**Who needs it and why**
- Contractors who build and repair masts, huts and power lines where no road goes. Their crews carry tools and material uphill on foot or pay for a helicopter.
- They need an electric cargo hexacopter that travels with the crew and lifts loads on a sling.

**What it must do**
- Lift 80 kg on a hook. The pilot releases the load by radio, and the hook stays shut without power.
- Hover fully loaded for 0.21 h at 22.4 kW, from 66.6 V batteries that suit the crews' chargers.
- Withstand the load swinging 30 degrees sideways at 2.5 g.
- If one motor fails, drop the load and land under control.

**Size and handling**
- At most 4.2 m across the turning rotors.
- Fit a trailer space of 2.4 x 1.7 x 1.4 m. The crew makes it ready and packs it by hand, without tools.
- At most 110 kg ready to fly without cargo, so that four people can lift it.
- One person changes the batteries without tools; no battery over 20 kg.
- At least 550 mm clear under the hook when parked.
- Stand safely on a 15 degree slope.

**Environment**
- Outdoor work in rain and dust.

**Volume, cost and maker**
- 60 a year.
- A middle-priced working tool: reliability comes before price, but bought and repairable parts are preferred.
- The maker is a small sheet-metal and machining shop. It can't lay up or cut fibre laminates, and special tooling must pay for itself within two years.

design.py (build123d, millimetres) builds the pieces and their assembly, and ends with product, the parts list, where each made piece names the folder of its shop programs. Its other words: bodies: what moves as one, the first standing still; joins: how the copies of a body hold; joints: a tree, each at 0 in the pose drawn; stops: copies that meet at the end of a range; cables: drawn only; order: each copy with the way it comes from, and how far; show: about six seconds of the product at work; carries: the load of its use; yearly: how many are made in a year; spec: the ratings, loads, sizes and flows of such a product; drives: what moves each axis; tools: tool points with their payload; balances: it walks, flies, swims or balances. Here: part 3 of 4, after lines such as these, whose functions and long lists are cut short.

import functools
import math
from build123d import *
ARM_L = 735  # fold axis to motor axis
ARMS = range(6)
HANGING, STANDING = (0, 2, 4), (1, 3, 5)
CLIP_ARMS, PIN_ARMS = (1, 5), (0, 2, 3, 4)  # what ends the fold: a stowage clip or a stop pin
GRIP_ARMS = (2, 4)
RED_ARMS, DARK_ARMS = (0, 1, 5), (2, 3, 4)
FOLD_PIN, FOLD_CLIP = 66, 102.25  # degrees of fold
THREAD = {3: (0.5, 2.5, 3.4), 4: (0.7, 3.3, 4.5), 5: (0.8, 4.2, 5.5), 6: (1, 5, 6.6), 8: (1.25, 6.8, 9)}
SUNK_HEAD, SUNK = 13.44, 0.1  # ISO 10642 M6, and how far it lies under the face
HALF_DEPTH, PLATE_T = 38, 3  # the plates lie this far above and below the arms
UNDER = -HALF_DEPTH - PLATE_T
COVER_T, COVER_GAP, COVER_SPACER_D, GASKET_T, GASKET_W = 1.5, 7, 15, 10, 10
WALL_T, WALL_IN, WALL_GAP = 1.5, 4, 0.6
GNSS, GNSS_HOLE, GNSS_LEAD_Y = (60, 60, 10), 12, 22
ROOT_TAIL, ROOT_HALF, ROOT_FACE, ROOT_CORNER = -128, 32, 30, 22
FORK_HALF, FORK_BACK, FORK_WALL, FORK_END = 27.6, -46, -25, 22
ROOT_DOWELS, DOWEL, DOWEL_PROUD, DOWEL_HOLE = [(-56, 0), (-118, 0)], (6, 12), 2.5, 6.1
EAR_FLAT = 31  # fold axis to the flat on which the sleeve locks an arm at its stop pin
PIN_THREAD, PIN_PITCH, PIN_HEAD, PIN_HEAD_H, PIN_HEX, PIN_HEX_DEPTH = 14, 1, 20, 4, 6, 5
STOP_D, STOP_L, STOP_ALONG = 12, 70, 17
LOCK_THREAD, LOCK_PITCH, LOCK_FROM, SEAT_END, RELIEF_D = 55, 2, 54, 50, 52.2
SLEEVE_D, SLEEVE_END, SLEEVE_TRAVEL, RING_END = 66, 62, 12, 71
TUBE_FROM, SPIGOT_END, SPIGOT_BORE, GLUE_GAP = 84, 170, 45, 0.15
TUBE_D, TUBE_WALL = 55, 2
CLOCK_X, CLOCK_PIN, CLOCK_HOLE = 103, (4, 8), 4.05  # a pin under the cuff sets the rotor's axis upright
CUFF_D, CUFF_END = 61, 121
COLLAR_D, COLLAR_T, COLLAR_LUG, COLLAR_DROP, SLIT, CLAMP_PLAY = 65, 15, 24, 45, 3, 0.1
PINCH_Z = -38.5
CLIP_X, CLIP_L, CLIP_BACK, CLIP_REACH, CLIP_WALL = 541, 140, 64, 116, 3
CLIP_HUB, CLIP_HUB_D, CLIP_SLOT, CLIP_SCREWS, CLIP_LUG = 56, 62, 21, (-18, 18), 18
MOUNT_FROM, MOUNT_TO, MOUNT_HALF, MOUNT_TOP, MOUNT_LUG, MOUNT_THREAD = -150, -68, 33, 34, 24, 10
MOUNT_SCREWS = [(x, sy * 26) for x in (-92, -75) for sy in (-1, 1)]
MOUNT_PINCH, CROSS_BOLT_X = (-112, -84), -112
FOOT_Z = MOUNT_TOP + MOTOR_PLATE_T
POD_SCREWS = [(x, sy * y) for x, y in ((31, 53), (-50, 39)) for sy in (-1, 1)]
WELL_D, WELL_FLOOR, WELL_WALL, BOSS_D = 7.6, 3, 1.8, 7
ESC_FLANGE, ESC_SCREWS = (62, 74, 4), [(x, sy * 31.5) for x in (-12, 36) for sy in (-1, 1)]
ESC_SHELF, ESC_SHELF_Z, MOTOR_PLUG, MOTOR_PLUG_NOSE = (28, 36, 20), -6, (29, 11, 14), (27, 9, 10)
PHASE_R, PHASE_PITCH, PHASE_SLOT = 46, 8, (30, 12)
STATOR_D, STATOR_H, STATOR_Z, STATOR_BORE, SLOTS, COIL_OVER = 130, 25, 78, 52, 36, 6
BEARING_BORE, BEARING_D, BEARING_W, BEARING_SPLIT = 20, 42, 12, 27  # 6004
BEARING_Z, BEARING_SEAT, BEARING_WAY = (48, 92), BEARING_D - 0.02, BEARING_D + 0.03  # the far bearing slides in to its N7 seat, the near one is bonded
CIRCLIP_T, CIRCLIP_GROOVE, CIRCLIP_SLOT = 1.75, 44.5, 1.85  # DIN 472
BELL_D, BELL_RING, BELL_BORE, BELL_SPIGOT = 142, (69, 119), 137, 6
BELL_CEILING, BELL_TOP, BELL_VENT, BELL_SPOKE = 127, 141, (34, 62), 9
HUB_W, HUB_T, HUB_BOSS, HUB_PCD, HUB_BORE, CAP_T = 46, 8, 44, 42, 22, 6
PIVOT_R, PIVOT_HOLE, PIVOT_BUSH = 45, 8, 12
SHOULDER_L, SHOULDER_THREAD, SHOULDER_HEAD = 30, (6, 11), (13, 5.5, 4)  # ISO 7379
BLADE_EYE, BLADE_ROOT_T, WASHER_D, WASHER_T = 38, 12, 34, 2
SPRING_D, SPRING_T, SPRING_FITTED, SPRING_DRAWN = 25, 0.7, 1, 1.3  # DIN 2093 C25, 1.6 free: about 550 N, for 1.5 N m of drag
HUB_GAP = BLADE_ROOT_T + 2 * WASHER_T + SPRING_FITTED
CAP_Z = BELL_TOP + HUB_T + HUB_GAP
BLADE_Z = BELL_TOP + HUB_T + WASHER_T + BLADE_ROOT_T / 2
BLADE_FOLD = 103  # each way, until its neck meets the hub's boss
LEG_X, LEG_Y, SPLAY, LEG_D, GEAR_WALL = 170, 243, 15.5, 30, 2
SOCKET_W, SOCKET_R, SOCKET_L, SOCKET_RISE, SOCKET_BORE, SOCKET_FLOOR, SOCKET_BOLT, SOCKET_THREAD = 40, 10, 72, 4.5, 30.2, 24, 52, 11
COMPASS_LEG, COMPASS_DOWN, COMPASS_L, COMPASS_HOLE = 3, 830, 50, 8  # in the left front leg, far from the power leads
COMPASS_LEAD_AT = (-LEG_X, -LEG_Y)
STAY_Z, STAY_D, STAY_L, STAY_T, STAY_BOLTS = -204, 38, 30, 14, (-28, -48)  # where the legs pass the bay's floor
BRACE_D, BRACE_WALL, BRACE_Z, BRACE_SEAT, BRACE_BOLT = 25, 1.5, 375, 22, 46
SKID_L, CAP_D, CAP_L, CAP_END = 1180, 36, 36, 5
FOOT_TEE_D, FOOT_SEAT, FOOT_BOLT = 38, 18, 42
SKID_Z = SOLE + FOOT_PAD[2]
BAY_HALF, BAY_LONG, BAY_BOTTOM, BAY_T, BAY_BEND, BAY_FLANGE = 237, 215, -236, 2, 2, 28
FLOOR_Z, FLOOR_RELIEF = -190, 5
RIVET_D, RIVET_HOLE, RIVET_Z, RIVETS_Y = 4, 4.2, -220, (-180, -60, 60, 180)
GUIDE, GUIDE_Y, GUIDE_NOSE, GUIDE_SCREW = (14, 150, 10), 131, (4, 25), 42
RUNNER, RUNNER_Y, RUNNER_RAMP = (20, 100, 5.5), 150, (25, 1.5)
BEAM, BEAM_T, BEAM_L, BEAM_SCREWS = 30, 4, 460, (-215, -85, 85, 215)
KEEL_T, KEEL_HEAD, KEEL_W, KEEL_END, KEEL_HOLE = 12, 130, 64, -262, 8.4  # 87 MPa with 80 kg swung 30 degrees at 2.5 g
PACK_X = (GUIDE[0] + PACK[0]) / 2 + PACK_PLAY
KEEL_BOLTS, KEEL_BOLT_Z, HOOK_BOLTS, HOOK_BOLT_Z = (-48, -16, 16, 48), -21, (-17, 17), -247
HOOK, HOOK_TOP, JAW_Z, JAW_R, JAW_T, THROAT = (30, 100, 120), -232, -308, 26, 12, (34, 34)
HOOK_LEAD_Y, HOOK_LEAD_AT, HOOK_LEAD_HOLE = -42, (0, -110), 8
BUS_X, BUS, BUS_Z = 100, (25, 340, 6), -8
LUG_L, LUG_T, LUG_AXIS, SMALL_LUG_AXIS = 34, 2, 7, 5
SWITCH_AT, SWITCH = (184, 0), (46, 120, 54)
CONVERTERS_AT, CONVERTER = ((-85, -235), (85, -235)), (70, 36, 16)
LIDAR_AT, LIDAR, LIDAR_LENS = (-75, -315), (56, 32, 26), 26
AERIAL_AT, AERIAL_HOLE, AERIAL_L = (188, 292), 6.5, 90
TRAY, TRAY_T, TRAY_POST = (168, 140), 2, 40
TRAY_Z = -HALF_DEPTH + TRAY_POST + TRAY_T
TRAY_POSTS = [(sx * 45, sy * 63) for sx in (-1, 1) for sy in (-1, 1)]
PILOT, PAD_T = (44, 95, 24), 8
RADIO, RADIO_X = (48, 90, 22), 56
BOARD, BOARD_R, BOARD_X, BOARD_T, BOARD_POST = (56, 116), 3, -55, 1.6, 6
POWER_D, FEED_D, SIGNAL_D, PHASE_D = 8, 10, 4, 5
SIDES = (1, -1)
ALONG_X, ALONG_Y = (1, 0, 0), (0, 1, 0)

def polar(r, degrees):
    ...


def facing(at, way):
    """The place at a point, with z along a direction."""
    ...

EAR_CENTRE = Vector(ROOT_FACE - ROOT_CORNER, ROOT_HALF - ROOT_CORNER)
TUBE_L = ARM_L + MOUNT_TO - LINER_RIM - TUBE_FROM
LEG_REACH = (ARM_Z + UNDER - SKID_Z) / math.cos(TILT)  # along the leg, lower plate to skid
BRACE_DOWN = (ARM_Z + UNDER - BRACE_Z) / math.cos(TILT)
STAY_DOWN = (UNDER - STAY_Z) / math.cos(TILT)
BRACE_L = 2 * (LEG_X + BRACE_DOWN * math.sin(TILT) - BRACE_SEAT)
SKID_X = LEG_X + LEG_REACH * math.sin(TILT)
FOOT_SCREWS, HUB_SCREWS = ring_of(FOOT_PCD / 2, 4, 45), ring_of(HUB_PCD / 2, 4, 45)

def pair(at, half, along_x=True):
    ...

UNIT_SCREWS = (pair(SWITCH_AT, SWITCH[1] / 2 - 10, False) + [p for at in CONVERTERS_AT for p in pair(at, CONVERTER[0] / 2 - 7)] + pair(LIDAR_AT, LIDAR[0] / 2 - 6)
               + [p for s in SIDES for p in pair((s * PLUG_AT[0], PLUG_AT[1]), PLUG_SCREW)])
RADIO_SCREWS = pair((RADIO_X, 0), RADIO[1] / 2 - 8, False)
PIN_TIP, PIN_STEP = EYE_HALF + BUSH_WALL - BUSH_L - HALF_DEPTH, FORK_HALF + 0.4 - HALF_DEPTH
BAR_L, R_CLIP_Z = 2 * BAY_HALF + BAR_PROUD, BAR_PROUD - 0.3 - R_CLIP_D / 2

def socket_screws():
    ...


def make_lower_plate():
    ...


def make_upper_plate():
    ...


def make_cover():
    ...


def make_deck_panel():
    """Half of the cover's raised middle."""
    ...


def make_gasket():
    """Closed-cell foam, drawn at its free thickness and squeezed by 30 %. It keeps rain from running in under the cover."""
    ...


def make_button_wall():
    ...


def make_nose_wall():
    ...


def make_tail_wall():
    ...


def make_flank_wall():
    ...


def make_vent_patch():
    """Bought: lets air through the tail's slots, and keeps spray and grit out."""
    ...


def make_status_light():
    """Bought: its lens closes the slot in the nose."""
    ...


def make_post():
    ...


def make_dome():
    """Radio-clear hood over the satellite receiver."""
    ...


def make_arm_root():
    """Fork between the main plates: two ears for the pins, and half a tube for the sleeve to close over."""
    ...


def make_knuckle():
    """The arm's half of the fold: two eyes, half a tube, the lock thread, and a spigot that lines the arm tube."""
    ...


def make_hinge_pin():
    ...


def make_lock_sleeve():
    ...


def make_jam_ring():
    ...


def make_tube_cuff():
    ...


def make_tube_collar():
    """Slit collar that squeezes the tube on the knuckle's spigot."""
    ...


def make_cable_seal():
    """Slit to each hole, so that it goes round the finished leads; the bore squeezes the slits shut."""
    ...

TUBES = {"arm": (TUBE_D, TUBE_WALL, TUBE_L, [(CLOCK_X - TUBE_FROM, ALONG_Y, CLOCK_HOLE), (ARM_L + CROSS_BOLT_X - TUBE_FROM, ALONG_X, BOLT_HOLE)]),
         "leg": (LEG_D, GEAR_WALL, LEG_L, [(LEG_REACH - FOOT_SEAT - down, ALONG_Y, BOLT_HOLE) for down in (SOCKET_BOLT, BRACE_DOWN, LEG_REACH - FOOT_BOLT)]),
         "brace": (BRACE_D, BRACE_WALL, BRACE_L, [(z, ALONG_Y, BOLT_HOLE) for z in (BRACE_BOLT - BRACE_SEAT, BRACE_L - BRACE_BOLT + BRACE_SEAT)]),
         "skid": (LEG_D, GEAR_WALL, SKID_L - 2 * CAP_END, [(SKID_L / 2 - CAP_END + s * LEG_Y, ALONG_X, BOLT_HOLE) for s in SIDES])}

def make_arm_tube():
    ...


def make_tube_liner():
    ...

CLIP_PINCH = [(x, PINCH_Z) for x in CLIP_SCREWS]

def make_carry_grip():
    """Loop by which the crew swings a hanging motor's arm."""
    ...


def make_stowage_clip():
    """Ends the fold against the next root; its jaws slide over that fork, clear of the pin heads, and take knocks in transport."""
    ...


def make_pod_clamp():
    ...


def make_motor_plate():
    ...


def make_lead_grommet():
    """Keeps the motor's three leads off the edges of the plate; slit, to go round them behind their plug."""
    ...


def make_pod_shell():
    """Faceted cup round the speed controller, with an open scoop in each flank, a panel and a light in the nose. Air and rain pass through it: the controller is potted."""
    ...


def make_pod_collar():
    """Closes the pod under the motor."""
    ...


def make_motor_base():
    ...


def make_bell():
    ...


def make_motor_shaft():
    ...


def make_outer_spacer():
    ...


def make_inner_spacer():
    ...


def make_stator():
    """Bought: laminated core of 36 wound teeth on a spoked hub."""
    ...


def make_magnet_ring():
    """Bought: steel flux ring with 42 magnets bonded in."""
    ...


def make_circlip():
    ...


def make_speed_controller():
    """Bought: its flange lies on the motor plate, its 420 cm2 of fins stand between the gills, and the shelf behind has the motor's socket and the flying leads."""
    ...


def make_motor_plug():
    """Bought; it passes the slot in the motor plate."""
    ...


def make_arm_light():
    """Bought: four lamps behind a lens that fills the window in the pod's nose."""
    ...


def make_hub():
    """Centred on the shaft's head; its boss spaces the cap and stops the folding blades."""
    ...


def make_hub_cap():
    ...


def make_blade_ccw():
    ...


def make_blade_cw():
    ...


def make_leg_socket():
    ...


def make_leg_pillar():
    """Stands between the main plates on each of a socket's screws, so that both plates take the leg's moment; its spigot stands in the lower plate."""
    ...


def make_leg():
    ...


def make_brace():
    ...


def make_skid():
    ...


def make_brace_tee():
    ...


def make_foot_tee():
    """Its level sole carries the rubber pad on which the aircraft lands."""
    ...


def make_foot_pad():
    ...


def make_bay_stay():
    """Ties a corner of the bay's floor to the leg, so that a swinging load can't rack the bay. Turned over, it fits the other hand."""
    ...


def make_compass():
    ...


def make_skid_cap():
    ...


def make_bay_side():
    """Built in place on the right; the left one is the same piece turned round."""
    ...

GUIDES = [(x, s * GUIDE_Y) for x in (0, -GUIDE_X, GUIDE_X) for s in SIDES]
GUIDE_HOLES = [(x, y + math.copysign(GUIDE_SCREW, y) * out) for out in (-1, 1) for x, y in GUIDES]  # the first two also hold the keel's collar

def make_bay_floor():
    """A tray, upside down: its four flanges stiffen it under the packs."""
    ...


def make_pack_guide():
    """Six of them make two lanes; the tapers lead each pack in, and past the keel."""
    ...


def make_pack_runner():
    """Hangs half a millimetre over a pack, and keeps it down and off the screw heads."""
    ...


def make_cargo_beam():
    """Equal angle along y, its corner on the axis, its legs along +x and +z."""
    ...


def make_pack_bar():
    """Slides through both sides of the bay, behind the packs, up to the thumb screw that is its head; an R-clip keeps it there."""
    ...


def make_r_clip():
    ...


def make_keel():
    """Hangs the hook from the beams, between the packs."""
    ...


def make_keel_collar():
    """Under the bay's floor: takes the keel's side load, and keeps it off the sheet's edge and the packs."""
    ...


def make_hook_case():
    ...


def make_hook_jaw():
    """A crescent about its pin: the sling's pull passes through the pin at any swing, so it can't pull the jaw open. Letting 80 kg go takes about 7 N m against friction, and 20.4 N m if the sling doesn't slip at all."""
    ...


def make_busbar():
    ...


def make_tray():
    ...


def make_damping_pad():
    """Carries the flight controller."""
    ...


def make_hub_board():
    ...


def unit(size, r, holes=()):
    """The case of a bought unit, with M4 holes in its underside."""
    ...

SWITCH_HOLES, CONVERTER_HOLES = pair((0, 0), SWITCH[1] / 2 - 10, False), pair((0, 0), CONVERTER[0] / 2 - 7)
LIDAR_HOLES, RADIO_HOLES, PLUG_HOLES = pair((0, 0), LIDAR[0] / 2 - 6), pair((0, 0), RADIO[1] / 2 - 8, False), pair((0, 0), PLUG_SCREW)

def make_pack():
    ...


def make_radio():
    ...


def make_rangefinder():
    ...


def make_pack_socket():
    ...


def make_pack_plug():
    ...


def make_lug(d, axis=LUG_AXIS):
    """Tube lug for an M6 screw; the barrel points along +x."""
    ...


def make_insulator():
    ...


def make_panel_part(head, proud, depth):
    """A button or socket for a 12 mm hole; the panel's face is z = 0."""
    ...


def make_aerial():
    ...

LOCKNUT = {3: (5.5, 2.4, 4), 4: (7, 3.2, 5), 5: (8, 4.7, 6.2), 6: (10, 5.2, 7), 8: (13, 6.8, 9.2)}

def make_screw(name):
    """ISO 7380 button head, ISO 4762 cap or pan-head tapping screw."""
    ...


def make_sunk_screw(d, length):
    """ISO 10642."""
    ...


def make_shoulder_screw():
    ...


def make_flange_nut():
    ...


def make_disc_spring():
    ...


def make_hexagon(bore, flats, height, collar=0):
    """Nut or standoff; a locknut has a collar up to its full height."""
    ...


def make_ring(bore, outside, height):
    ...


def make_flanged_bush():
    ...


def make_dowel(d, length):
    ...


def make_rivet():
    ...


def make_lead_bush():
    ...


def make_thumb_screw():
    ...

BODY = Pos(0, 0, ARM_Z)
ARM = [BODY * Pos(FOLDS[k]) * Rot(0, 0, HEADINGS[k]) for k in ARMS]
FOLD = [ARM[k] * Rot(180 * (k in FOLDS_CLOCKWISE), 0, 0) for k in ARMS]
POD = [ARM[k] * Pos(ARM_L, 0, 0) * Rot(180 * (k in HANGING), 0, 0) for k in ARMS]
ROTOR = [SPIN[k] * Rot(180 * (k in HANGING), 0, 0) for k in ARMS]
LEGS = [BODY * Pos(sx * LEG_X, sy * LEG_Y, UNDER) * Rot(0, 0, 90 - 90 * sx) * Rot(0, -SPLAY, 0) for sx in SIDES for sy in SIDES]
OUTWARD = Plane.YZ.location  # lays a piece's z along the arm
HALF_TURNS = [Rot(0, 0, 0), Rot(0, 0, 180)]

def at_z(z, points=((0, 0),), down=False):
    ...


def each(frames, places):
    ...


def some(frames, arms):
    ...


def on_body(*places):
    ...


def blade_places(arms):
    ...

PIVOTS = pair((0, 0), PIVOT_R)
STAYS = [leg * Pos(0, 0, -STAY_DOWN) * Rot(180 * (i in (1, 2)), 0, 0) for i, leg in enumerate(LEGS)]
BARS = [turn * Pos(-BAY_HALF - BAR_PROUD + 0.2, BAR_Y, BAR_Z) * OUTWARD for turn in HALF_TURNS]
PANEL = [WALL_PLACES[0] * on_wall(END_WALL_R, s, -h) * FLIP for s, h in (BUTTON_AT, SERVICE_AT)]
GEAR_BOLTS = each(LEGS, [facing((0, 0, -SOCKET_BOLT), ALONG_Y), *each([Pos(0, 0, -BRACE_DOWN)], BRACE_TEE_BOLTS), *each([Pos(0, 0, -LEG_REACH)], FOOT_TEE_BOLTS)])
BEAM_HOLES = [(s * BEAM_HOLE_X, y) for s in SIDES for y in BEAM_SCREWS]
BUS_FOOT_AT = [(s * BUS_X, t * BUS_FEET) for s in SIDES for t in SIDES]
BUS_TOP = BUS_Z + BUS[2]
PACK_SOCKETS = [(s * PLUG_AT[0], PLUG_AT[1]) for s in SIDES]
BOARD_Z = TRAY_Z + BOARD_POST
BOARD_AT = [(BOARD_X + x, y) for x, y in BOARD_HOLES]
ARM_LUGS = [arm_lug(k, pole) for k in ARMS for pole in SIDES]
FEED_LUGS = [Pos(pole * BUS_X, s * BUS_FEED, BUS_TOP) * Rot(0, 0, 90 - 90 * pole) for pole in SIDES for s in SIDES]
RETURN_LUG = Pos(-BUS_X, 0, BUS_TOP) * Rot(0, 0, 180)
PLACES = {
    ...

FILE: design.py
    "Red jam ring": each(some(ARM, RED_ARMS), [OUTWARD]),
    "Dark jam ring": each(some(ARM, DARK_ARMS), [OUTWARD]),
    "Tube cuff": each(ARM, [OUTWARD]),
    "Tube collar": each(ARM, [Pos(CUFF_END, 0, 0) * OUTWARD]),
    "Collar screw": each(ARM, [facing((CUFF_END + COLLAR_T / 2, COLLAR_LUG / 2, PINCH_Z), ALONG_Y)]),
    "Arm tube": each(ARM, [Pos(TUBE_FROM, 0, 0) * OUTWARD]),
    "Clocking pin": each(FOLD, [Pos(CLOCK_X, 0, TUBE_D / 2 - 0.1 - CLOCK_PIN[1])]),
    "Stowage clip": each(some(FOLD, CLIP_ARMS), [Pos(CLIP_X, 0, 0)]),
    "Carry grip": [POD[k] * Pos(CLIP_X - ARM_L, 0, 0) * turn for k, turn in zip(GRIP_ARMS, HALF_TURNS)],
    "Tube liner": each(POD, [OUTWARD]),
    "Pod clamp": POD,
    "Pinch screw": each(POD, [facing((x, MOUNT_LUG / 2, PINCH_Z), ALONG_Y) for x in MOUNT_PINCH]),
    "Cross bolt": each(POD, [facing((CROSS_BOLT_X, MOUNT_HALF, 0), ALONG_Y)]),
    "Cross nut": each(POD, [facing((CROSS_BOLT_X, -MOUNT_HALF, 0), (0, -1, 0))]),
    "Motor plate": each(POD, at_z(MOUNT_TOP)),
    "Lead grommet": each(POD, [Pos(-PHASE_R, 0, MOUNT_TOP)]),
    "Plate screw": each(POD, at_z(FOOT_Z, MOUNT_SCREWS)),
    "Pod shell": POD,
    "Pod collar": POD,
    "Pod screw": each(POD, at_z(MOUNT_TOP - WELL_FLOOR, POD_SCREWS, True)),
    "Speed controller": POD,
    "Motor plug": each(POD, [Pos(-PHASE_R, 0, ESC_SHELF_Z)]),
    "Arm light": POD,
    "Controller screw": each(POD, at_z(MOUNT_TOP - ESC_FLANGE[2], ESC_SCREWS, True)),
    "Motor base": POD,
    "Motor screw": each(POD, at_z(MOUNT_TOP + SUNK, FOOT_SCREWS, True)),
    "Stator": each(POD, at_z(STATOR_Z)),
    "Bearing outer ring": each(POD, [Pos(0, 0, z) for z in BEARING_Z]),
    "Bearing inner ring": each(ROTOR, [Pos(0, 0, z) for z in BEARING_Z]),
    "Outer spacer": each(POD, at_z(BEARING_Z[0] + BEARING_W)),
    "Inner spacer": each(ROTOR, at_z(BEARING_Z[0] + BEARING_W)),
    "Circlip": each(POD, at_z(BEARING_Z[0] - CIRCLIP_T)),
    "Motor shaft": ROTOR,
    "Shaft washer": each(ROTOR, at_z(BEARING_Z[0] - 2)),
    "Shaft screw": each(ROTOR, at_z(BEARING_Z[0] - 2, down=True)),
    "Bell": ROTOR,
    "Magnet ring": each(ROTOR, at_z(BELL_RING[0])),
    "Hub": each(ROTOR, at_z(BELL_TOP)),
    "Hub cap": each(ROTOR, at_z(CAP_Z)),
    "Hub screw": each(ROTOR, at_z(CAP_Z + CAP_T, HUB_SCREWS)),
    "Blade bush": each(ROTOR, at_z(BELL_TOP + HUB_T, PIVOTS)),
    "Blade washer": each(ROTOR, at_z(BELL_TOP + HUB_T, PIVOTS) + at_z(BLADE_Z + BLADE_ROOT_T / 2, PIVOTS)),
    "Blade spring": each(ROTOR, at_z(CAP_Z - SPRING_FITTED, PIVOTS)),
    "Blade bolt": each(ROTOR, at_z(CAP_Z + CAP_T, PIVOTS)),
    "Blade nut": each(ROTOR, at_z(BELL_TOP, PIVOTS, True)),
    "Blade CCW": blade_places(HANGING),
    "Blade CW": blade_places(STANDING),
    "Leg socket": LEGS,
    "Leg pillar": on_body(at_z(-HALF_DEPTH, socket_screws())),
    "Socket screw": on_body(at_z(-UNDER, socket_screws())),
    "Leg": each(LEGS, at_z(FOOT_SEAT - LEG_REACH)),
    "Brace tee": each(LEGS, at_z(-BRACE_DOWN)),
    "Foot tee": each(LEGS, at_z(-LEG_REACH)),
    "Foot pad": [Pos(sx * SKID_X, sy * LEG_Y) for sx in SIDES for sy in SIDES],
    "Compass": each([LEGS[COMPASS_LEG]], at_z(-COMPASS_DOWN - COMPASS_L)),
    "Bay stay": STAYS,
    "Stay bolt": each(STAYS, [facing((x, BAY_LONG - LEG_Y + STAY_T, 0), ALONG_Y) for x in STAY_BOLTS]),
    "Stay nut": each(STAYS, [facing((x, BAY_LONG - LEG_Y - BAY_T, 0), (0, -1, 0)) for x in STAY_BOLTS]),
    "Brace": [Pos(-BRACE_L / 2, s * LEG_Y, BRACE_Z) * Rot(0, 90, 0) for s in SIDES],
    "Skid": [leg * Pos(0, -LEG_Y * s, -LEG_REACH) * Rot(90, 0, 0) * Pos(0, 0, CAP_END - SKID_L / 2) for leg, s in zip(LEGS[::2], SIDES)],
    "Skid cap": [facing((sx * SKID_X, sy * SKID_L / 2, SKID_Z), (0, sy, 0)) for sx in SIDES for sy in SIDES],
    "Gear bolt": each(GEAR_BOLTS, at_z(-SOCKET_W / 2, down=True)),
    "Gear nut": each(GEAR_BOLTS, at_z(SOCKET_W / 2)),
    "Bay side": on_body(HALF_TURNS),
    "Bay floor": [BODY],
    "Pack guide": on_body(at_z(FLOOR_Z, GUIDES)),
    "Keel collar": on_body(at_z(FLOOR_Z - BAY_T - GUIDE[2])),
    "Keel collar screw": on_body(at_z(FLOOR_Z + GUIDE[2], GUIDE_HOLES[:2])),
    "Guide screw": on_body(at_z(FLOOR_Z + GUIDE[2], GUIDE_HOLES[2:])),
    "Guide nut": on_body(at_z(FLOOR_Z - BAY_T - GUIDE[2], GUIDE_HOLES[:2], True), at_z(FLOOR_Z - BAY_T, GUIDE_HOLES[2:], True)),
    "Pack runner": on_body(at_z(UNDER, [(sx * PACK_X, sy * RUNNER_Y) for sx in SIDES for sy in SIDES], True)),
    "Rivet": on_body(each(HALF_TURNS, [facing((BAY_HALF, y, RIVET_Z), ALONG_X) for y in RIVETS_Y])),
    "Pack bar": on_body(BARS),
    "Thumb screw": on_body(each(BARS, at_z(BAR_L))),
    "R-clip": on_body(each(BARS, at_z(R_CLIP_Z))),
    "Pack": on_body(at_z(FLOOR_Z, pair((0, 0), PACK_X))),
    "Cargo beam": on_body(each(HALF_TURNS, [Pos(KEEL_T / 2, 0, -HALF_DEPTH)])),
    "Beam screw": on_body(at_z(UNDER, BEAM_HOLES, True)),
    "Beam nut": on_body(at_z(BEAM_T - HALF_DEPTH, BEAM_HOLES)),
    "Keel": on_body(Pos(-KEEL_T / 2, 0, 0) * OUTWARD),
    "Keel bolt": on_body([facing((KEEL_T / 2 + BEAM_T, y, KEEL_BOLT_Z), ALONG_X) for y in KEEL_BOLTS]),
    "Hook bolt": on_body([facing((HOOK[0] / 2, y, HOOK_BOLT_Z), ALONG_X) for y in HOOK_BOLTS]),
    "Cargo nut": on_body([facing((-KEEL_T / 2 - BEAM_T, y, KEEL_BOLT_Z), (-1, 0, 0)) for y in KEEL_BOLTS], [facing((-HOOK[0] / 2, y, HOOK_BOLT_Z), (-1, 0, 0)) for y in HOOK_BOLTS]),
    "Hook case": [BODY],
    "Hook jaw": [BODY],
    "Lead bush": on_body(at_z(UNDER, [HOOK_LEAD_AT], True), at_z(-HALF_DEPTH, [COMPASS_LEAD_AT])),
    "Busbar": on_body(at_z(BUS_Z, pair((0, 0), BUS_X))),
    "Insulator": on_body(at_z(-HALF_DEPTH, BUS_FOOT_AT)),
    "Insulator screw": on_body(at_z(UNDER, BUS_FOOT_AT, True), at_z(BUS_TOP, BUS_FOOT_AT)),
    "Arm lug": on_body(ARM_LUGS),
    "Feed lug": on_body(FEED_LUGS),
    "Return lug": on_body(RETURN_LUG),
    "Lug screw": on_body(each(ARM_LUGS + FEED_LUGS + [RETURN_LUG], at_z(LUG_T))),
    "Main switch": on_body(at_z(-HALF_DEPTH, [SWITCH_AT])),
    "Converter": on_body(at_z(-HALF_DEPTH, CONVERTERS_AT)),
    "Rangefinder": on_body(at_z(-HALF_DEPTH, [LIDAR_AT])),
    "Pack socket": on_body(at_z(-HALF_DEPTH, PACK_SOCKETS)),
    "Pack plug": on_body(at_z(UNDER, PACK_SOCKETS)),
    "Unit screw": on_body(at_z(UNDER, UNIT_SCREWS + TRAY_POSTS, True), at_z(TRAY_Z, TRAY_POSTS), at_z(TRAY_Z - TRAY_T, RADIO_SCREWS, True)),
    "Tray post": on_body(at_z(-HALF_DEPTH, TRAY_POSTS)),
    "Tray": on_body(at_z(TRAY_Z - TRAY_T)),
    "Damping pad": on_body(at_z(TRAY_Z)),
    "Flight controller": on_body(at_z(TRAY_Z + PAD_T)),
    "Radio": on_body(at_z(TRAY_Z, [(RADIO_X, 0)])),
    "Hub board": on_body(at_z(BOARD_Z, [(BOARD_X, 0)])),
    "Board spacer": on_body(at_z(TRAY_Z, BOARD_AT)),
    "Board screw": on_body(at_z(BOARD_Z + BOARD_T, BOARD_AT)),
    "Board nut": on_body(at_z(TRAY_Z - TRAY_T, BOARD_AT, True)),
    "Aerial": on_body(at_z(UNDER, [AERIAL_AT])),
    "Aerial nut": on_body(at_z(-HALF_DEPTH, [AERIAL_AT])),
    "Arming button": PANEL[:1],
    "Service socket": PANEL[1:],
    "Panel nut": each(PANEL, at_z(-WALL_T - 0.08, down=True)),
}
PLACES["Clip screw"] = each(PLACES["Stowage clip"] + PLACES["Carry grip"], at_z(CLIP_LUG / 2, CLIP_PINCH))
PLACES["Clip nut"] = each(PLACES["Clip screw"], at_z(-CLIP_LUG, down=True))

# Screws that go into tapped metal take a medium thread locker, as do the hinge pins; through bolts have locknuts.
SCREWS = {"Post screw": "ISO7380 M5x16", "Cover screw": "ISO7380 M5x20", "Dome screw": "TAPPING 3.5x9.5", "Lower root screw": "ISO7380 M6x12", "Upper root screw": "ISO7380 M6x12",
          "Collar screw": "ISO4762 M5x25", "Clip screw": "ISO7380 M4x25", "Pinch screw": "ISO4762 M5x25", "Cross bolt": "ISO4762 M5x75", "Plate screw": "ISO7380 M6x20", "Pod screw": "TAPPING 3.5x25",
          "Controller screw": "ISO7380 M4x10", "Motor screw": "ISO10642 M6x20", "Shaft screw": "ISO4762 M8x16", "Hub screw": "ISO7380 M6x40", "Socket screw": "ISO4762 M6x90",
          "Gear bolt": "ISO7380 M5x50", "Beam screw": "ISO7380 M6x16", "Keel bolt": "ISO4762 M8x30", "Hook bolt": "ISO4762 M8x40", "Insulator screw": "ISO7380 M6x12",
          "Lug screw": "ISO7380 M6x8", "Unit screw": "ISO7380 M4x8", "Board screw": "ISO7380 M3x16", "Stay bolt": "ISO7380 M5x25", "Guide screw": "ISO7380 M5x20", "Keel collar screw": "ISO7380 M5x30"}
NUTS = {"Board nut": 3, "Clip nut": 4, "Cross nut": 5, "Stay nut": 5, "Guide nut": 5, "Gear nut": 5, "Beam nut": 6, "Cargo nut": 8}


def placed(name, shape=None):
    shape = shape or (make_screw(SCREWS[name]) if name in SCREWS else make_hexagon(NUTS[name], *LOCKNUT[NUTS[name]]))
    return [place * shape for place in PLACES[name]]


if __name__ == "__main__":
    assembly = Compound(children=[
        *placed("Lower plate", make_lower_plate()),  # Lower plate
        *placed("Upper plate", make_upper_plate()),  # Upper plate
        *placed("Cover", make_cover()),  # Cover
        *placed("Deck panel", make_deck_panel()),  # Deck panel
        *placed("Gasket", make_gasket()),  # Gasket
        *placed("Button wall", make_button_wall()),  # Button wall
        *placed("Nose wall", make_nose_wall()),  # Nose wall
        *placed("Tail wall", make_tail_wall()),  # Tail wall
        *placed("Flank wall", make_flank_wall()),  # Flank wall
        *placed("Vent patch", make_vent_patch()),  # Vent patch
        *placed("Status light", make_status_light()),  # Status light
        *placed("Post", make_post()),  # Post
        *placed("Post screw"),  # Post screw
        *placed("Cover spacer", make_ring(5.3, COVER_SPACER_D, COVER_GAP)),  # Cover spacer
        *placed("Cover screw"),  # Cover screw
        *placed("Dome", make_dome()),  # Dome
        *placed("Dome screw"),  # Dome screw
        *placed("Satellite receiver", unit(GNSS, 5)),  # Satellite receiver
        *placed("Arm root", make_arm_root()),  # Arm root
        *placed("Root dowel", make_dowel(*DOWEL)),  # Root dowel
        *placed("Lower root screw"),  # Lower root screw
        *placed("Upper root screw"),  # Upper root screw
        *placed("Cable seal", make_cable_seal()),  # Cable seal
        *placed("Stop pin", make_dowel(STOP_D, STOP_L)),  # Stop pin
        *placed("Hinge pin", make_hinge_pin()),  # Hinge pin
        *placed("Hinge bush", make_flanged_bush()),  # Hinge bush
        *placed("Knuckle", make_knuckle()),  # Knuckle
        *placed("Lock sleeve", make_lock_sleeve()),  # Lock sleeve
        *placed("Red jam ring", make_jam_ring()),  # Red jam ring
        *placed("Dark jam ring", make_jam_ring()),  # Dark jam ring
        *placed("Tube cuff", make_tube_cuff()),  # Tube cuff
        *placed("Tube collar", make_tube_collar()),  # Tube collar
        *placed("Collar screw"),  # Collar screw
        *placed("Arm tube", make_arm_tube()),  # Arm tube
        *placed("Clocking pin", make_dowel(*CLOCK_PIN)),  # Clocking pin
        *placed("Stowage clip", make_stowage_clip()),  # Stowage clip
        *placed("Carry grip", make_carry_grip()),  # Carry grip
        *placed("Clip screw"),  # Clip screw
        *placed("Tube liner", make_tube_liner()),  # Tube liner
        *placed("Pod clamp", make_pod_clamp()),  # Pod clamp
        *placed("Pinch screw"),  # Pinch screw
        *placed("Cross bolt"),  # Cross bolt
        *placed("Cross nut"),  # Cross nut
        *placed("Motor plate", make_motor_plate()),  # Motor plate
        *placed("Lead grommet", make_lead_grommet()),  # Lead grommet
        *placed("Plate screw"),  # Plate screw
        *placed("Pod shell", make_pod_shell()),  # Pod shell
        *placed("Pod collar", make_pod_collar()),  # Pod collar
        *placed("Pod screw"),  # Pod screw
        *placed("Speed controller", make_speed_controller()),  # Speed controller
        *placed("Motor plug", make_motor_plug()),  # Motor plug
        *placed("Arm light", make_arm_light()),  # Arm light
        *placed("Controller screw"),  # Controller screw
        *placed("Motor base", make_motor_base()),  # Motor base
        *placed("Motor screw", make_sunk_screw(6, 20)),  # Motor screw
        *placed("Stator", make_stator()),  # Stator
        *placed("Bearing outer ring", make_ring(BEARING_SPLIT + 0.1, BEARING_D, BEARING_W)),  # Bearing outer ring
        *placed("Bearing inner ring", make_ring(BEARING_BORE, BEARING_SPLIT, BEARING_W)),  # Bearing inner ring
        *placed("Outer spacer", make_outer_spacer()),  # Outer spacer
        *placed("Inner spacer", make_inner_spacer()),  # Inner spacer
        *placed("Circlip", make_circlip()),  # Circlip
        *placed("Motor shaft", make_motor_shaft()),  # Motor shaft
        *placed("Shaft washer", make_ring(8.4, 24, 2)),  # Shaft washer
        *placed("Shaft screw"),  # Shaft screw
        *placed("Bell", make_bell()),  # Bell
        *placed("Magnet ring", make_magnet_ring()),  # Magnet ring
        *placed("Hub", make_hub()),  # Hub
        *placed("Hub cap", make_hub_cap()),  # Hub cap
        *placed("Hub screw"),  # Hub screw
        *placed("Blade bush", make_ring(PIVOT_HOLE + 0.05, PIVOT_BUSH, HUB_GAP)),  # Blade bush
        *placed("Blade washer", make_ring(PIVOT_BUSH + 0.2, WASHER_D, WASHER_T)),  # Blade washer
        *placed("Blade spring", make_disc_spring()),  # Blade spring
        *placed("Blade bolt", make_shoulder_screw()),  # Blade bolt
        *placed("Blade nut", make_flange_nut()),  # Blade nut
        *placed("Blade CCW", make_blade_ccw()),  # Blade CCW
        *placed("Blade CW", make_blade_cw()),  # Blade CW
        *placed("Leg socket", make_leg_socket()),  # Leg socket
        *placed("Leg pillar", make_leg_pillar()),  # Leg pillar
        *placed("Socket screw"),  # Socket screw
        *placed("Leg", make_leg()),  # Leg
        *placed("Brace tee", make_brace_tee()),  # Brace tee
        *placed("Foot tee", make_foot_tee()),  # Foot tee
        *placed("Foot pad", make_foot_pad()),  # Foot pad
        *placed("Compass", make_compass()),  # Compass
        *placed("Bay stay", make_bay_stay()),  # Bay stay
        *placed("Stay bolt"),  # Stay bolt
        *placed("Stay nut"),  # Stay nut
        *placed("Brace", make_brace()),  # Brace
        *placed("Skid", make_skid()),  # Skid
        *placed("Skid cap", make_skid_cap()),  # Skid cap
        *placed("Gear bolt"),  # Gear bolt
        *placed("Gear nut"),  # Gear nut
        *placed("Bay side", make_bay_side()),  # Bay side
        *placed("Bay floor", make_bay_floor()),  # Bay floor
        *placed("Pack guide", make_pack_guide()),  # Pack guide
        *placed("Keel collar", make_keel_collar()),  # Keel collar
        *placed("Keel collar screw"),  # Keel collar screw
        *placed("Guide screw"),  # Guide screw
        *placed("Guide nut"),  # Guide nut
        *placed("Pack runner", make_pack_runner()),  # Pack runner
        *placed("Rivet", make_rivet()),  # Rivet
        *placed("Pack bar", make_pack_bar()),  # Pack bar
        *placed("Thumb screw", make_thumb_screw()),  # Thumb screw
        *placed("R-clip", make_r_clip()),  # R-clip
        *placed("Pack", make_pack()),  # Pack
        *placed("Cargo beam", make_cargo_beam()),  # Cargo beam
        *placed("Beam screw"),  # Beam screw
        *placed("Beam nut"),  # Beam nut
        *placed("Keel", make_keel()),  # Keel
        *placed("Keel bolt"),  # Keel bolt
        *placed("Hook bolt"),  # Hook bolt
        *placed("Cargo nut"),  # Cargo nut
        *placed("Hook case", make_hook_case()),  # Hook case
        *placed("Hook jaw", make_hook_jaw()),  # Hook jaw
        *placed("Lead bush", make_lead_bush()),  # Lead bush
        *placed("Busbar", make_busbar()),  # Busbar
        *placed("Insulator", make_insulator()),  # Insulator
        *placed("Insulator screw"),  # Insulator screw
        *placed("Arm lug", make_lug(POWER_D)),  # Arm lug
        *placed("Feed lug", make_lug(FEED_D)),  # Feed lug
        *placed("Return lug", make_lug(SIGNAL_D, SMALL_LUG_AXIS)),  # Return lug
        *placed("Lug screw"),  # Lug screw
        *placed("Main switch", unit(SWITCH, 4, SWITCH_HOLES)),  # Main switch
        *placed("Converter", unit(CONVERTER, 3, CONVERTER_HOLES)),  # Converter
        *placed("Rangefinder", make_rangefinder()),  # Rangefinder
        *placed("Pack socket", make_pack_socket()),  # Pack socket
        *placed("Pack plug", make_pack_plug()),  # Pack plug
        *placed("Unit screw"),  # Unit screw
        *placed("Tray post", make_hexagon(4, 7, TRAY_POST)),  # Tray post
        *placed("Tray", make_tray()),  # Tray
        *placed("Damping pad", make_damping_pad()),  # Damping pad
        *placed("Flight controller", unit(PILOT, 4)),  # Flight controller
        *placed("Radio", make_radio()),  # Radio
        *placed("Hub board", make_hub_board()),  # Hub board
        *placed("Board spacer", make_ring(3.2, 6, BOARD_POST)),  # Board spacer
        *placed("Board screw"),  # Board screw
        *placed("Board nut"),  # Board nut
        *placed("Aerial", make_aerial()),  # Aerial
        *placed("Aerial nut", make_hexagon(6, 10, 3.2)),  # Aerial nut
        *placed("Arming button", make_panel_part(14, 2, 20)),  # Arming button
        *placed("Service socket", make_panel_part(16, 3, 16)),  # Service socket
        *placed("Panel nut", make_hexagon(12, 14, 3)),  # Panel nut
        *placed("Clip nut"),  # Clip nut
    ])


# ================================================================ Product
def named(name, first=1, last=None):
    return [f"{name}-{i}" for i in range(first, (last or len(PLACES[name])) + 1)]


def of_arm(k, *names):
    """The copies of these pieces that belong to arm k."""
    return [copy for name in names for n in [len(PLACES[name]) // 6] for copy in named(name, k * n + 1, k * n + n)]


def one(k, name):
    return of_arm(k, name)[0]


def jam_ring(k):
    return f"Red jam ring-{RED_ARMS.index(k) + 1}" if k in RED_ARMS else f"Dark jam ring-{DARK_ARMS.index(k) + 1}"


def blade_of(k, j):
    return f"Blade {'CCW' if k in HANGING else 'CW'}-{k // 2 * 2 + j + 1}"


def clip_of(k):
    """The clip or grip on arm k, its screws and its nuts."""
    if k not in CLIP_ARMS + GRIP_ARMS:
        return [], [], []
    i = (CLIP_ARMS + GRIP_ARMS).index(k)
    return [(named("Stowage clip") + named("Carry grip"))[i]], named("Clip screw", 2 * i + 1, 2 * i + 2), named("Clip nut", 2 * i + 1, 2 * i + 2)


def point(frame, x=0, y=0, z=0):
    return [round(v, 3) for v in (frame * Pos(x, y, z)).position]


def way(frame, x=0, y=0, z=0):
    return [round(v, 5) for v in (frame * Pos(x, y, z)).position - frame.position]


def thread(male, d, pitch, start, end):
    return {"male": male, "d": d, "pitch": pitch, "from": list(start), "to": list(end)}


def sockets(points, d, depth):
    return [thread(False, d, THREAD[d][0], (x, y, 0), (x, y, depth)) for x, y in points]


def made(name, material, finish, **more):
    return {name: {"folder": name.lower().replace(" ", "_"), "material": material, "finish": finish, **more}}


def bought(name, sold_as, material, finish, grams, **more):
    return {name: {"bought": sold_as, "material": material, "finish": finish, "grams": grams, **more}}


def carbon_tube(name, kind):
    d, wall, length, _ = TUBES[kind]
    return bought(name, f"roll-wrapped carbon tube {d} x {d - 2 * wall:g}, twill outer ply, 100 GPa lengthwise, cut to {length:.0f} and cross-drilled", "carbon fibre laminate", LAMINATE, round(math.pi * (d - wall) * wall * length * 1.55 / 1000))


def carbon_blade(name, hand):
    return bought(name, f"folding propeller blade of carbon laminate, 57 x 30 inches, {hand}, 2600 rpm, from a matched pair", "carbon fibre laminate", "#2a2b2c plastic", 225)


def dowel(name, d, length):
    return bought(name, f"hardened dowel pin {d} m6 x {length}, steel, ISO 8734", "bearing steel 100Cr6", "steel", round(math.pi / 4 * d * d * length * 7.85 / 1000, 1))


AL6061, AL6063, AL7075, AL5052 = "aluminium 6061-T6", "aluminium 6063-T6", "aluminium 7075-T6", "aluminium 5052-H32"
BLACK, CARBON, RED = (f"{colour} anodised aluminium" for colour in ("#17181a", "#232426", "#8e1f1f"))
PAINTED, GREY, NYLON, LAMINATE = "#17181a paint", "#45433f plastic", "#1b1b1c plastic", "#232426 plastic"
RING_THREAD = [thread(False, LOCK_THREAD, LOCK_PITCH, (0, 0, SLEEVE_END), (0, 0, RING_END))]
HOOK_UNIT = "cargo release actuator: rotary jaw on a geared 30 W motor with a self-locking worm, 250 kg, 25 N m rated at 4 rpm, 50 N m peak, 12 V 2.5 A, CAN"
MOTOR_UNIT = "frameless outrunner motor 13025, 36 slots 42 poles, 45 KV, 18S, 25 N m rated, 45 N m peak"
PIECES = {
    **made("Lower plate", AL7075, CARBON), **made("Upper plate", AL7075, CARBON), **made("Cover", AL5052, "#3c3d42 paint"), **made("Deck panel", AL5052, "#3c3d42 paint"), **made("Gasket", "foam", "black foam"),
    **made("Button wall", AL5052, CARBON), **made("Nose wall", AL5052, CARBON), **made("Tail wall", AL5052, CARBON), **made("Flank wall", AL5052, CARBON),
    **made("Post", AL6061, RED), **made("Dome", "PA12", NYLON),
    **made("Arm root", AL7075, BLACK, threads=[thread(False, PIN_THREAD, PIN_PITCH, (0, 0, s * HALF_DEPTH), (0, 0, s * FORK_HALF)) for s in SIDES]),
    **made("Knuckle", AL7075, BLACK, threads=[thread(True, LOCK_THREAD, LOCK_PITCH, (LOCK_FROM, 0, 0), (TUBE_FROM, 0, 0))]),
    **made("Hinge pin", "alloy steel 42CrMo4", "zinc steel", threads=[thread(True, PIN_THREAD, PIN_PITCH, (0, 0, -2), (0, 0, PIN_STEP + 1))]),
    **made("Lock sleeve", AL6061, BLACK, threads=[thread(False, LOCK_THREAD, LOCK_PITCH, (0, 0, LOCK_FROM), (0, 0, SLEEVE_END))]),
    **made("Red jam ring", AL6061, RED, folder="jam_ring", threads=RING_THREAD), **made("Dark jam ring", AL6061, BLACK, folder="jam_ring", threads=RING_THREAD),
    **made("Cable seal", "rubber EPDM", "black rubber"), **made("Lead grommet", "rubber EPDM", "black rubber"), **made("Tube cuff", AL6061, BLACK), **made("Tube collar", AL6061, BLACK),
    **made("Tube liner", AL6061, "aluminium"), **made("Stowage clip", "PA12", NYLON), **made("Carry grip", "PA12", NYLON), **made("Pod clamp", AL6063, BLACK), **made("Motor plate", AL6061, BLACK),
    **made("Pod shell", "PA6-GF30", GREY), **made("Pod collar", "PA6-GF30", GREY), **made("Motor base", AL6061, BLACK), **made("Bell", AL6061, BLACK),
    **made("Motor shaft", "alloy steel 42CrMo4", "steel"), **made("Outer spacer", AL6061, "aluminium"), **made("Inner spacer", AL6061, "aluminium"),
    **made("Hub", AL7075, BLACK), **made("Hub cap", AL7075, BLACK),
    **made("Leg socket", AL6061, BLACK), **made("Leg pillar", AL6061, BLACK), **made("Brace tee", "PA12", NYLON), **made("Foot tee", "PA12", NYLON), **made("Foot pad", "rubber EPDM", "black rubber"), **made("Bay stay", "PA12", NYLON),
    **made("Bay side", AL5052, CARBON), **made("Bay floor", AL5052, CARBON), **made("Pack guide", "acetal (POM)", NYLON), **made("Keel collar", "acetal (POM)", NYLON), **made("Pack runner", "PA12", NYLON),
    **made("Pack bar", AL6061, BLACK), **made("Cargo beam", AL6061, BLACK), **made("Keel", AL7075, BLACK),
    **made("Busbar", "copper", "tin"), **made("Tray", AL5052, BLACK), **made("Damping pad", "foam", "black foam"), **made("Hub board", "FR4", "green"),
    **{name: {"bought": size, "finish": "blackened steel"} for name, size in SCREWS.items()}, **{name: {"bought": f"ISO10511 M{size}", "finish": "blackened steel"} for name, size in NUTS.items()},
    "Bearing outer ring": {"bought": "BEARING 6004"}, "Bearing inner ring": {"bought": "BEARING 6004"},
    **carbon_tube("Arm tube", "arm"), **carbon_tube("Leg", "leg"), **carbon_tube("Brace", "brace"), **carbon_tube("Skid", "skid"), **carbon_blade("Blade CCW", "anticlockwise"), **carbon_blade("Blade CW", "clockwise"),
    **dowel("Stop pin", STOP_D, STOP_L), **dowel("Root dowel", *DOWEL), **dowel("Clocking pin", *CLOCK_PIN),
    **bought("Blade bolt", "shoulder screw ISO 7379, shoulder 8 x 30, M6, 12.9", "steel", "blackened steel", 19, threads=[thread(True, 6, 1, (0, 0, -SHOULDER_L), (0, 0, -SHOULDER_L - SHOULDER_THREAD[1]))]),
    **bought("Blade nut", "flanged locknut DIN 6926 M6", "steel", "blackened steel", 3.3, threads=[thread(False, 6, 1, (0, 0, 0), (0, 0, LOCKNUT[6][2]))]),
    **bought("Blade spring", "disc spring DIN 2093 C25, 25 x 12.2 x 0.7, 1.6 free", "stainless spring steel 301", "stainless steel", 2.1, flexible=True),
    **bought("R-clip", "R-clip 2.5 for a 14 mm pin, DIN 11024", "spring steel", "zinc steel", 4, flexible=True),
    **bought("Vent patch", "self-adhesive vent membrane, water-repellent, IP55", "polyester fleece", "black plastic", 1),
    "Rivet": {"bought": f"RIVET {RIVET_D}x{2 * BAY_T}", "material": "aluminium", "finish": BLACK}, "Aerial nut": {"bought": "ISO4035 M6"},
    **bought("Panel nut", "panel nut M12 x 1, 14 across flats", "brass", "nickel", 1.5, threads=[thread(False, 12, 1, (0, 0, 0), (0, 0, 3))]),
    **bought("Hinge bush", "flanged composite bush 12 x 14 x 9, flange 20", "mild steel strip with sintered bronze and PTFE lining", "tin-plated steel", 4),
    **bought("Circlip", "bore circlip DIN 472 42 x 1.75, groove 44.5 x 1.85", "spring steel", "blackened spring steel", 5.4, flexible=True),
    **bought("Shaft washer", "large washer ISO 7093 M8 x 24", "steel", "zinc steel", 6.2), **bought("Blade bush", "ground spacer sleeve 8 x 12 x 17", "stainless steel 420", "stainless steel", 8.2),
    **bought("Blade washer", "steel-backed thrust washer 12 x 34 x 2", "mild steel strip with sintered bronze and PTFE lining", "blackened steel", 11.5), **bought("Skid cap", "rubber tube ferrule for 30 mm", "rubber", "black rubber", 17),
    **bought("Cover spacer", "self-adhesive nylon spacer 5.3 x 15 x 7", "PA6", "black plastic", 1.2), **bought("Board spacer", "nylon spacer sleeve M3 x 6", "PA6", "white plastic", 0.1),
    **bought("Lead bush", "slit push-in cable grommet for an 8 mm hole, 4.5 bore", "rubber EPDM", "black rubber", 0.3),
    **bought("Thumb screw", "knurled thumb screw M6 x 12, low head, with high-strength locking patch", "stainless steel 303", "blackened steel", 15, threads=[thread(True, 6, 1, (0, 0, 0), (0, 0, -12))]),
    **bought("Tray post", "brass pillar M4 x 40, hexagon 7, tapped right through", "brass", "brass", 11, threads=[thread(False, 4, 0.7, (0, 0, 0), (0, 0, TRAY_POST))]),
    **bought("Insulator", "busbar standoff insulator M6 x 30, 600 V", "PBT-GF30 V0", "red plastic", 24, threads=[thread(False, 6, 1, (0, 0, z), (0, 0, abs(z - 11))) for z in (0, BUS_Z + HALF_DEPTH)]),
    **bought("Arm lug", "copper tube cable lug 16 mm2 M6", "copper", "tin", 9), **bought("Feed lug", "copper tube cable lug 35 mm2 M6", "copper", "tin", 14),
    **bought("Return lug", "copper tube cable lug 2.5 mm2 M6", "copper", "tin", 5),
    **bought("Stator", MOTOR_UNIT, "electrical steel and copper", "copper", 1350), **bought("Magnet ring", MOTOR_UNIT, "steel and NdFeB magnets", PAINTED, 630),
    **bought("Speed controller", "potted FOC speed controller 18S 80 V, 120 A continuous and 250 A peak in the phases, finned, IP67, isolated PWM input and telemetry, 12 V light output, sleeved flying leads", "aluminium", BLACK, 560),
    **bought("Motor plug", "sealed keyed motor plug with latch, 3 poles, 150 A", "PA6 V0 and gilded copper", "black plastic", 16),
    **bought("Arm light", "LED navigation light, red, green or white, with strobe, 12 V 2 W, IP67", "PC", "#1d1f1c plastic", 12),
    **bought("Status light", "LED status light with sounder, 12 V 2 W, CAN, IP65", "PC", "#2b2f2b plastic", 9),
    **bought("Compass", "potted three-axis compass with M5 socket, 5 V 0.2 W, CAN", "PC", "black plastic", 30),
    **bought("Pack", "lithium polymer battery pack 18S 66.6 V 42 Ah 10C, in an IP55 aluminium case, with fuse, thermistors and a protection board that reports on CAN", "lithium cells in an aluminium case", "#101416 plastic", 15000),
    **bought("Pack plug", "keyed anti-spark battery plug with latch, 2 poles and 3 data pins, 100 V, 250 A, 500 A for 10 s", "PA6 V0 and gilded copper", "black plastic", 60),
    **bought("Pack socket", "keyed anti-spark panel socket, 2 poles and 3 data pins, 100 V, 250 A, 500 A for 10 s", "PA6 V0 and gilded copper", "yellow plastic", 55, threads=sockets(PLUG_HOLES, 4, 8)),
    **bought("Main switch", "latching solid-state main switch 100 V, 500 A continuous, 1200 A peak, with pre-charge, an edge-triggered on input and an overriding off input, fuse, two fused taps, and current and voltage on CAN", "aluminium", BLACK, 520, threads=sockets(SWITCH_HOLES, 4, 8)),
    **bought("Converter", "isolated DC converter 36-100 V to 12 V 5 A", "aluminium", "aluminium", 85, threads=sockets(CONVERTER_HOLES, 4, 8)),
    **bought("Flight controller", "flight controller with three inertial units, barometer, two supply inlets and current-limited ports, 5 V 5 W", "aluminium", BLACK, 110),
    **bought("Radio", "data and control radio with fan and two stop outputs, 12 V 8 W", "aluminium", BLACK, 120, threads=sockets(RADIO_HOLES, 4, 8)),
    **bought("Aerial", "2.4 GHz stub aerial with bulkhead thread", "TPE", "black rubber", 15, threads=[thread(True, 6, 1, (0, 0, 0), (0, 0, 9))]),
    **bought("Satellite receiver", "satellite receiver with patch aerial, 5 V 1 W", "ABS", "white plastic", 45),
    **bought("Rangefinder", "laser rangefinder 100 m, 12 V 1 W, CAN, IP67", "aluminium", BLACK, 70, threads=sockets(LIDAR_HOLES, 4, 8)),
    **bought("Arming button", "sealed latching changeover switch with flying lead for a 12 mm hole, 36 V 2 A", "stainless steel", "stainless steel", 8, threads=[thread(True, 12, 1, (0, 0, 0), (0, 0, -12))]),
    **bought("Service socket", "circular connector M12 A, 4 pins, panel, front mount, 4 A", "brass", PAINTED, 12, threads=[thread(True, 12, 1, (0, 0, 0), (0, 0, -12))]),
    **bought("Hook case", HOOK_UNIT, "aluminium", BLACK, 1050), **bought("Hook jaw", HOOK_UNIT, "steel", "steel", 135),
}

UP, DOWN = [0, 0, 1], [0, 0, -1]
SLEEVE_OPEN, RING_OPEN = (360 * travel / LOCK_PITCH for travel in (SLEEVE_TRAVEL, TUBE_FROM - RING_END))
SENSE = [1 if k in HANGING else -1 for k in ARMS]  # anticlockwise or clockwise, seen from above
STOWED, BLADE_STOWED = (0, 1, 2, 4, 5), 88  # for transport five arms fold, and the tail arm lies between its neighbours
NEXT_BACK = {1: 2, 5: 4}  # the arm that folds first and whose root takes the clip
bodies, joints, stops, joins, drives = {"frame": []}, [], [], [], []


def unlocked(k):
    return {f"ring {k + 1}": RING_OPEN, f"sleeve {k + 1}": SLEEVE_OPEN}


def sleeve_on_ears(fold):
    """The turn at which the sleeve of a folded arm comes down on the root's ears."""
    flat = EAR_FLAT if fold == FOLD_PIN else EAR_CENTRE.dot(polar(1, fold)) + ROOT_CORNER
    return math.ceil(360 * (flat - ROOT_FACE) / LOCK_PITCH)


for k in ARMS:
    n, along, tube = k + 1, way(ARM[k], 1), one(k, "Arm tube")
    bodies[f"arm {n}"] = of_arm(k, "Knuckle", "Hinge bush", "Tube cuff", "Tube collar", "Collar screw", "Arm tube", "Clocking pin", "Tube liner", "Pod clamp", "Pinch screw", "Cross bolt", "Cross nut", "Motor plate", "Lead grommet", "Plate screw",
                                "Pod shell", "Pod collar", "Pod screw", "Speed controller", "Motor plug", "Arm light", "Controller screw", "Motor base", "Motor screw", "Stator", "Bearing outer ring", "Outer spacer", "Circlip")
    bodies[f"arm {n}"] += sum(clip_of(k), [])
    bodies[f"sleeve {n}"], bodies[f"ring {n}"] = of_arm(k, "Lock sleeve"), [jam_ring(k)]
    bodies[f"rotor {n}"] = of_arm(k, "Bell", "Magnet ring", "Motor shaft", "Bearing inner ring", "Inner spacer", "Shaft washer", "Shaft screw", "Hub", "Hub cap", "Hub screw", "Blade bush", "Blade washer", "Blade spring", "Blade bolt", "Blade nut")
    fold = FOLD_CLIP if k in CLIP_ARMS else FOLD_PIN
    first = {**unlocked(NEXT_BACK[k]), f"fold {NEXT_BACK[k] + 1}": FOLD_PIN} if k in CLIP_ARMS else {"rotor 1": 90} if k == 0 else {}  # the nose propeller is turned along its arm
    joints += [{"name": f"fold {n}", "type": "hinge", "on": "frame", "moves": f"arm {n}", "at": point(FOLD[k]), "axis": way(FOLD[k], z=1), "range": [0, fold], "after": {**unlocked(k), **first}},
               {"name": f"ring {n}", "type": "screw", "on": f"arm {n}", "moves": f"ring {n}", "at": point(ARM[k], SLEEVE_END), "axis": along, "pitch": LOCK_PITCH, "range": [0, RING_OPEN]},
               {"name": f"sleeve {n}", "type": "screw", "on": f"arm {n}", "moves": f"sleeve {n}", "at": point(ARM[k], SLEEVE_END), "axis": along, "pitch": LOCK_PITCH, "range": [0, SLEEVE_OPEN], "after": {f"ring {n}": RING_OPEN}},
               {"name": f"rotor {n}", "type": "hinge", "on": f"arm {n}", "moves": f"rotor {n}", "at": point(POD[k], z=STATOR_Z), "axis": [0, 0, SENSE[k]]}]
    end = [*clip_of(k)[0], one(NEXT_BACK[k], "Arm root")] if k in CLIP_ARMS else [one(k, "Knuckle"), f"Stop pin-{PIN_ARMS.index(k) + 1}"]
    stops += [{"joint": f"fold {n}", "at": 0, "between": [one(k, "Knuckle"), one(k, "Arm root")]}, {"joint": f"fold {n}", "at": fold, "between": end}]
    for j, turn in enumerate(HALF_TURNS):
        name = f"blade {n}{'ab'[j]}"
        bodies[name] = [blade_of(k, j)]
        joints.append({"name": name, "type": "hinge", "on": f"rotor {n}", "moves": name, "at": point(ROTOR[k] * turn, PIVOT_R, 0, BLADE_Z), "axis": [0, 0, SENSE[k]],
                       "range": [-BLADE_FOLD, BLADE_FOLD], "holds_by": [of_arm(k, "Blade washer")[j + 2], blade_of(k, j)]})
        stops += [{"joint": name, "at": s * BLADE_FOLD, "between": [blade_of(k, j), one(k, "Hub")]} for s in SIDES]
    drives.append({"joint": f"rotor {n}", "by": [one(k, "Stator"), one(k, "Magnet ring")], "rated": 25, "peak": 45, "speed": 2150 * 6, "brake": False})
    joins += [[one(k, name), tube, "glue"] for name in ("Knuckle", "Tube cuff", "Tube liner")] + [[copy, tube, "clamp"] for copy in of_arm(k, "Tube collar", "Pod clamp")]
    joins += [[copy, tube, "glue"] for copy in clip_of(k)[0]]  # bonded as well as pinched, since nylon creeps
    joins += [[copy, one(k, "Knuckle"), "press"] for copy in of_arm(k, "Hinge bush", "Clocking pin")] + [[one(k, "Cable seal"), one(k, "Arm root"), "press"], [one(k, "Lead grommet"), one(k, "Motor plate"), "press"]]
    joins += [[one(k, "Stator"), one(k, "Motor base"), "glue"], [one(k, "Magnet ring"), one(k, "Bell"), "glue"], [one(k, "Motor shaft"), one(k, "Bell"), "press"]]
    joins += [[copy, one(k, "Motor base"), how] for copy, how in zip(of_arm(k, "Bearing outer ring"), ("glue", "press"))] + [[one(k, "Circlip"), one(k, "Motor base"), "snap"]]
    joins += [[copy, one(k, "Arm root"), "press"] for copy in of_arm(k, "Root dowel")] + [[one(k, name), one(k, "Speed controller"), how] for name, how in (("Motor plug", "press"), ("Arm light", "glue"))]
joins += [[pin, one(k, "Arm root"), "press"] for pin, k in zip(named("Stop pin"), PIN_ARMS)] + [[cap, f"Skid-{i // 2 + 1}", "press"] for i, cap in enumerate(named("Skid cap"))]
joins += [["Gasket-1", "Upper plate-1", "glue"], ["Satellite receiver-1", "Cover-1", "glue"], ["Damping pad-1", "Tray-1", "glue"], ["Flight controller-1", "Damping pad-1", "glue"]]
joins += [[f"Pack plug-{i}", f"Pack socket-{i}", "press"] for i in (1, 2)]  # held by the plug's own latch and contact springs
joins += [[copy, f"{sheet}-1", "glue"] for name, sheet in (("Pack runner", "Lower plate"), ("Cover spacer", "Upper plate"), ("Deck panel", "Cover"), ("Status light", "Nose wall")) for copy in named(name)]
joins += [[*copies, how] for a, b, how in (("Vent patch", "Tail wall", "glue"), ("Foot pad", "Foot tee", "glue"), ("Foot tee", "Leg", "glue"), ("Bay stay", "Leg", "glue"), ("R-clip", "Pack bar", "clamp")) for copies in zip(named(a), named(b))]
joins += [[bush, "Lower plate-1", "press"] for bush in named("Lead bush")] + [["Compass-1", f"Leg-{COMPASS_LEG + 1}", "glue"]]
bodies["hook jaw"] = ["Hook jaw-1"]
joints.append({"name": "hook", "type": "hinge", "on": "frame", "moves": "hook jaw", "at": point(BODY, z=JAW_Z), "axis": [-1, 0, 0], "range": [0, 90]})
drives.append({"joint": "hook", "by": ["Hook case-1", "Hook jaw-1"], "rated": 25, "peak": 50, "speed": 40, "brake": True})  # its worm locks itself; the speed is that without load


# ---- Order of assembly
def put(copies, direction=None, travel=60):
    return {"put": [copies] if isinstance(copies, str) else copies, **({"from": direction, "travel": travel} if direction else {})}


def drive_in(name, copies=None, travel=60):
    """Screws, nuts and rivets, each along its own axis; those that lie alike go in one step."""
    steps = {}
    for copy in copies or named(name):
        steps.setdefault(tuple(way(PLACES[name][int(copy.rpartition("-")[2]) - 1], z=1)), []).append(copy)
    return [put(group, list(direction), travel) for direction, group in steps.items()]


def group(name, steps):
    return {"group": name, "steps": steps}


def arm_steps(k):
    n, out, top, under = k + 1, way(ARM[k], 1), way(POD[k], z=1), way(POD[k], z=-1)
    mine = lambda name, direction, travel=60: put(of_arm(k, name), direction, travel)
    screws = lambda *names, travel=60: [step for name in names for step in drive_in(name, of_arm(k, name), travel)]
    bearings = list(zip(of_arm(k, "Bearing outer ring"), of_arm(k, "Bearing inner ring")))
    clip, clip_screws, clip_nuts = clip_of(k)
    stop_pin = [put(f"Stop pin-{PIN_ARMS.index(k) + 1}", UP, 90)] if k in PIN_ARMS else []
    return [
        group(f"bell {n}", [mine("Bell", None), mine("Motor shaft", top, 110), mine("Magnet ring", under, 100)]),
        group(f"motor {n}", [mine("Motor base", None), put(list(bearings[1]), under, 80), mine("Outer spacer", under, 70), mine("Inner spacer", under, 70), put(list(bearings[0]), under, 40),
                             mine("Circlip", under, 20), mine("Stator", top, 50), put(f"@bell {n}", top, 80), mine("Shaft washer", under, 20), *screws("Shaft screw")]),
        group(f"root {n}", [mine("Arm root", None), mine("Root dowel", DOWN, 20), *stop_pin]),
        group(f"arm {n}", [mine("Knuckle", None), *screws("Hinge bush", travel=20), put(f"@root {n}", way(FOLD[k], y=-1), 80), *screws("Hinge pin"),
                           mine("Lock sleeve", out, 150), put(jam_ring(k), out, 120), mine("Arm tube", out, 100), *screws("Clocking pin", travel=20), mine("Tube cuff", out, TUBE_L + 10), mine("Tube collar", out, TUBE_L), *screws("Collar screw"),
                           *([put(clip, out, 220), *drive_in("Clip screw", clip_screws), *drive_in("Clip nut", clip_nuts)] if clip else []),
                           mine("Tube liner", out, 100), mine("Pod clamp", out, 100), *screws("Cross bolt", "Cross nut", "Pinch screw", travel=90),
                           mine("Motor plate", top), *screws("Plate screw"), mine("Pod collar", top), put(f"@motor {n}", top), *screws("Motor screw"), mine("Lead grommet", under, 20),
                           # the controller's leads go down the tube ahead of it, and the motor is plugged in before the shell closes the pod
                           mine("Speed controller", out, 160), *screws("Controller screw"), mine("Arm light", out, 40), {"put": of_arm(k, "Motor plug"), "path": [way(POD[k], z=12), way(POD[k], y=100)]},
                           {"put": of_arm(k, "Cable seal"), "path": [way(FOLD[k], -25), way(FOLD[k], y=70)]}, mine("Pod shell", under, 110), *screws("Pod screw", travel=100)]),
        put(f"@arm {n}", UP), *screws("Lower root screw")]


def propeller_steps(k):
    top, washers = way(POD[k], z=1), of_arm(k, "Blade washer")
    return [group(f"propeller {k + 1}", [put(one(k, "Hub")), put(of_arm(k, "Blade bush"), top, 30), put(washers[:2], top, 30), put([blade_of(k, j) for j in (0, 1)], top, 40), put(washers[2:], top, 30), put(of_arm(k, "Blade spring"), top, 30),
                                         put(one(k, "Hub cap"), top, 30), *drive_in("Blade bolt", of_arm(k, "Blade bolt")), *drive_in("Blade nut", of_arm(k, "Blade nut"))]),
            put(f"@propeller {k + 1}", top), *drive_in("Hub screw", of_arm(k, "Hub screw"))]


def gear_bolts(legs, places):
    numbers = [5 * leg + i + 1 for leg in legs for i in places]
    return [step for name in ("Gear bolt", "Gear nut") for step in drive_in(name, [f"{name}-{i}" for i in numbers])]


def side_frame(side):
    legs, up = (2 * side, 2 * side + 1), way(LEGS[2 * side], z=1)
    pieces = lambda name: [f"{name}-{i + 1}" for i in legs]
    return [put(f"Skid-{side + 1}"), *[put(f"Foot tee-{i + 1}", [0, s, 0], SKID_L / 2) for i, s in zip(legs, SIDES)], *[put(f"Skid cap-{i + 1}", [0, s, 0]) for i, s in zip(legs, SIDES)],
            put(pieces("Foot pad"), DOWN, 20), put(pieces("Leg"), up), *[put("Compass-1", up, COMPASS_DOWN + COMPASS_L)] * (COMPASS_LEG in legs), put(pieces("Brace tee"), up, BRACE_DOWN + 20),
            put(pieces("Bay stay"), up, STAY_DOWN + 20), put(pieces("Leg socket"), up), *gear_bolts(legs, (0, 1, 3, 4))]


order = [
    put("Lower plate-1"), put("Lead bush-1", DOWN, 20), put("Lead bush-2", UP, 20),
    group("hanger", [put("Keel-1"), put("Cargo beam-1", [1, 0, 0]), put("Cargo beam-2", [-1, 0, 0]), *drive_in("Keel bolt"), *drive_in("Cargo nut", named("Cargo nut", 1, 4))]),
    put("@hanger", UP, 260), *drive_in("Beam screw"), *drive_in("Beam nut"),
    put(named("Insulator"), UP), *drive_in("Insulator screw", named("Insulator screw", 1, 4)), put(named("Busbar"), UP), *drive_in("Insulator screw", named("Insulator screw", 5)),
    put(named("Feed lug") + named("Return lug"), UP), *drive_in("Lug screw", named("Lug screw", len(ARM_LUGS) + 1)),
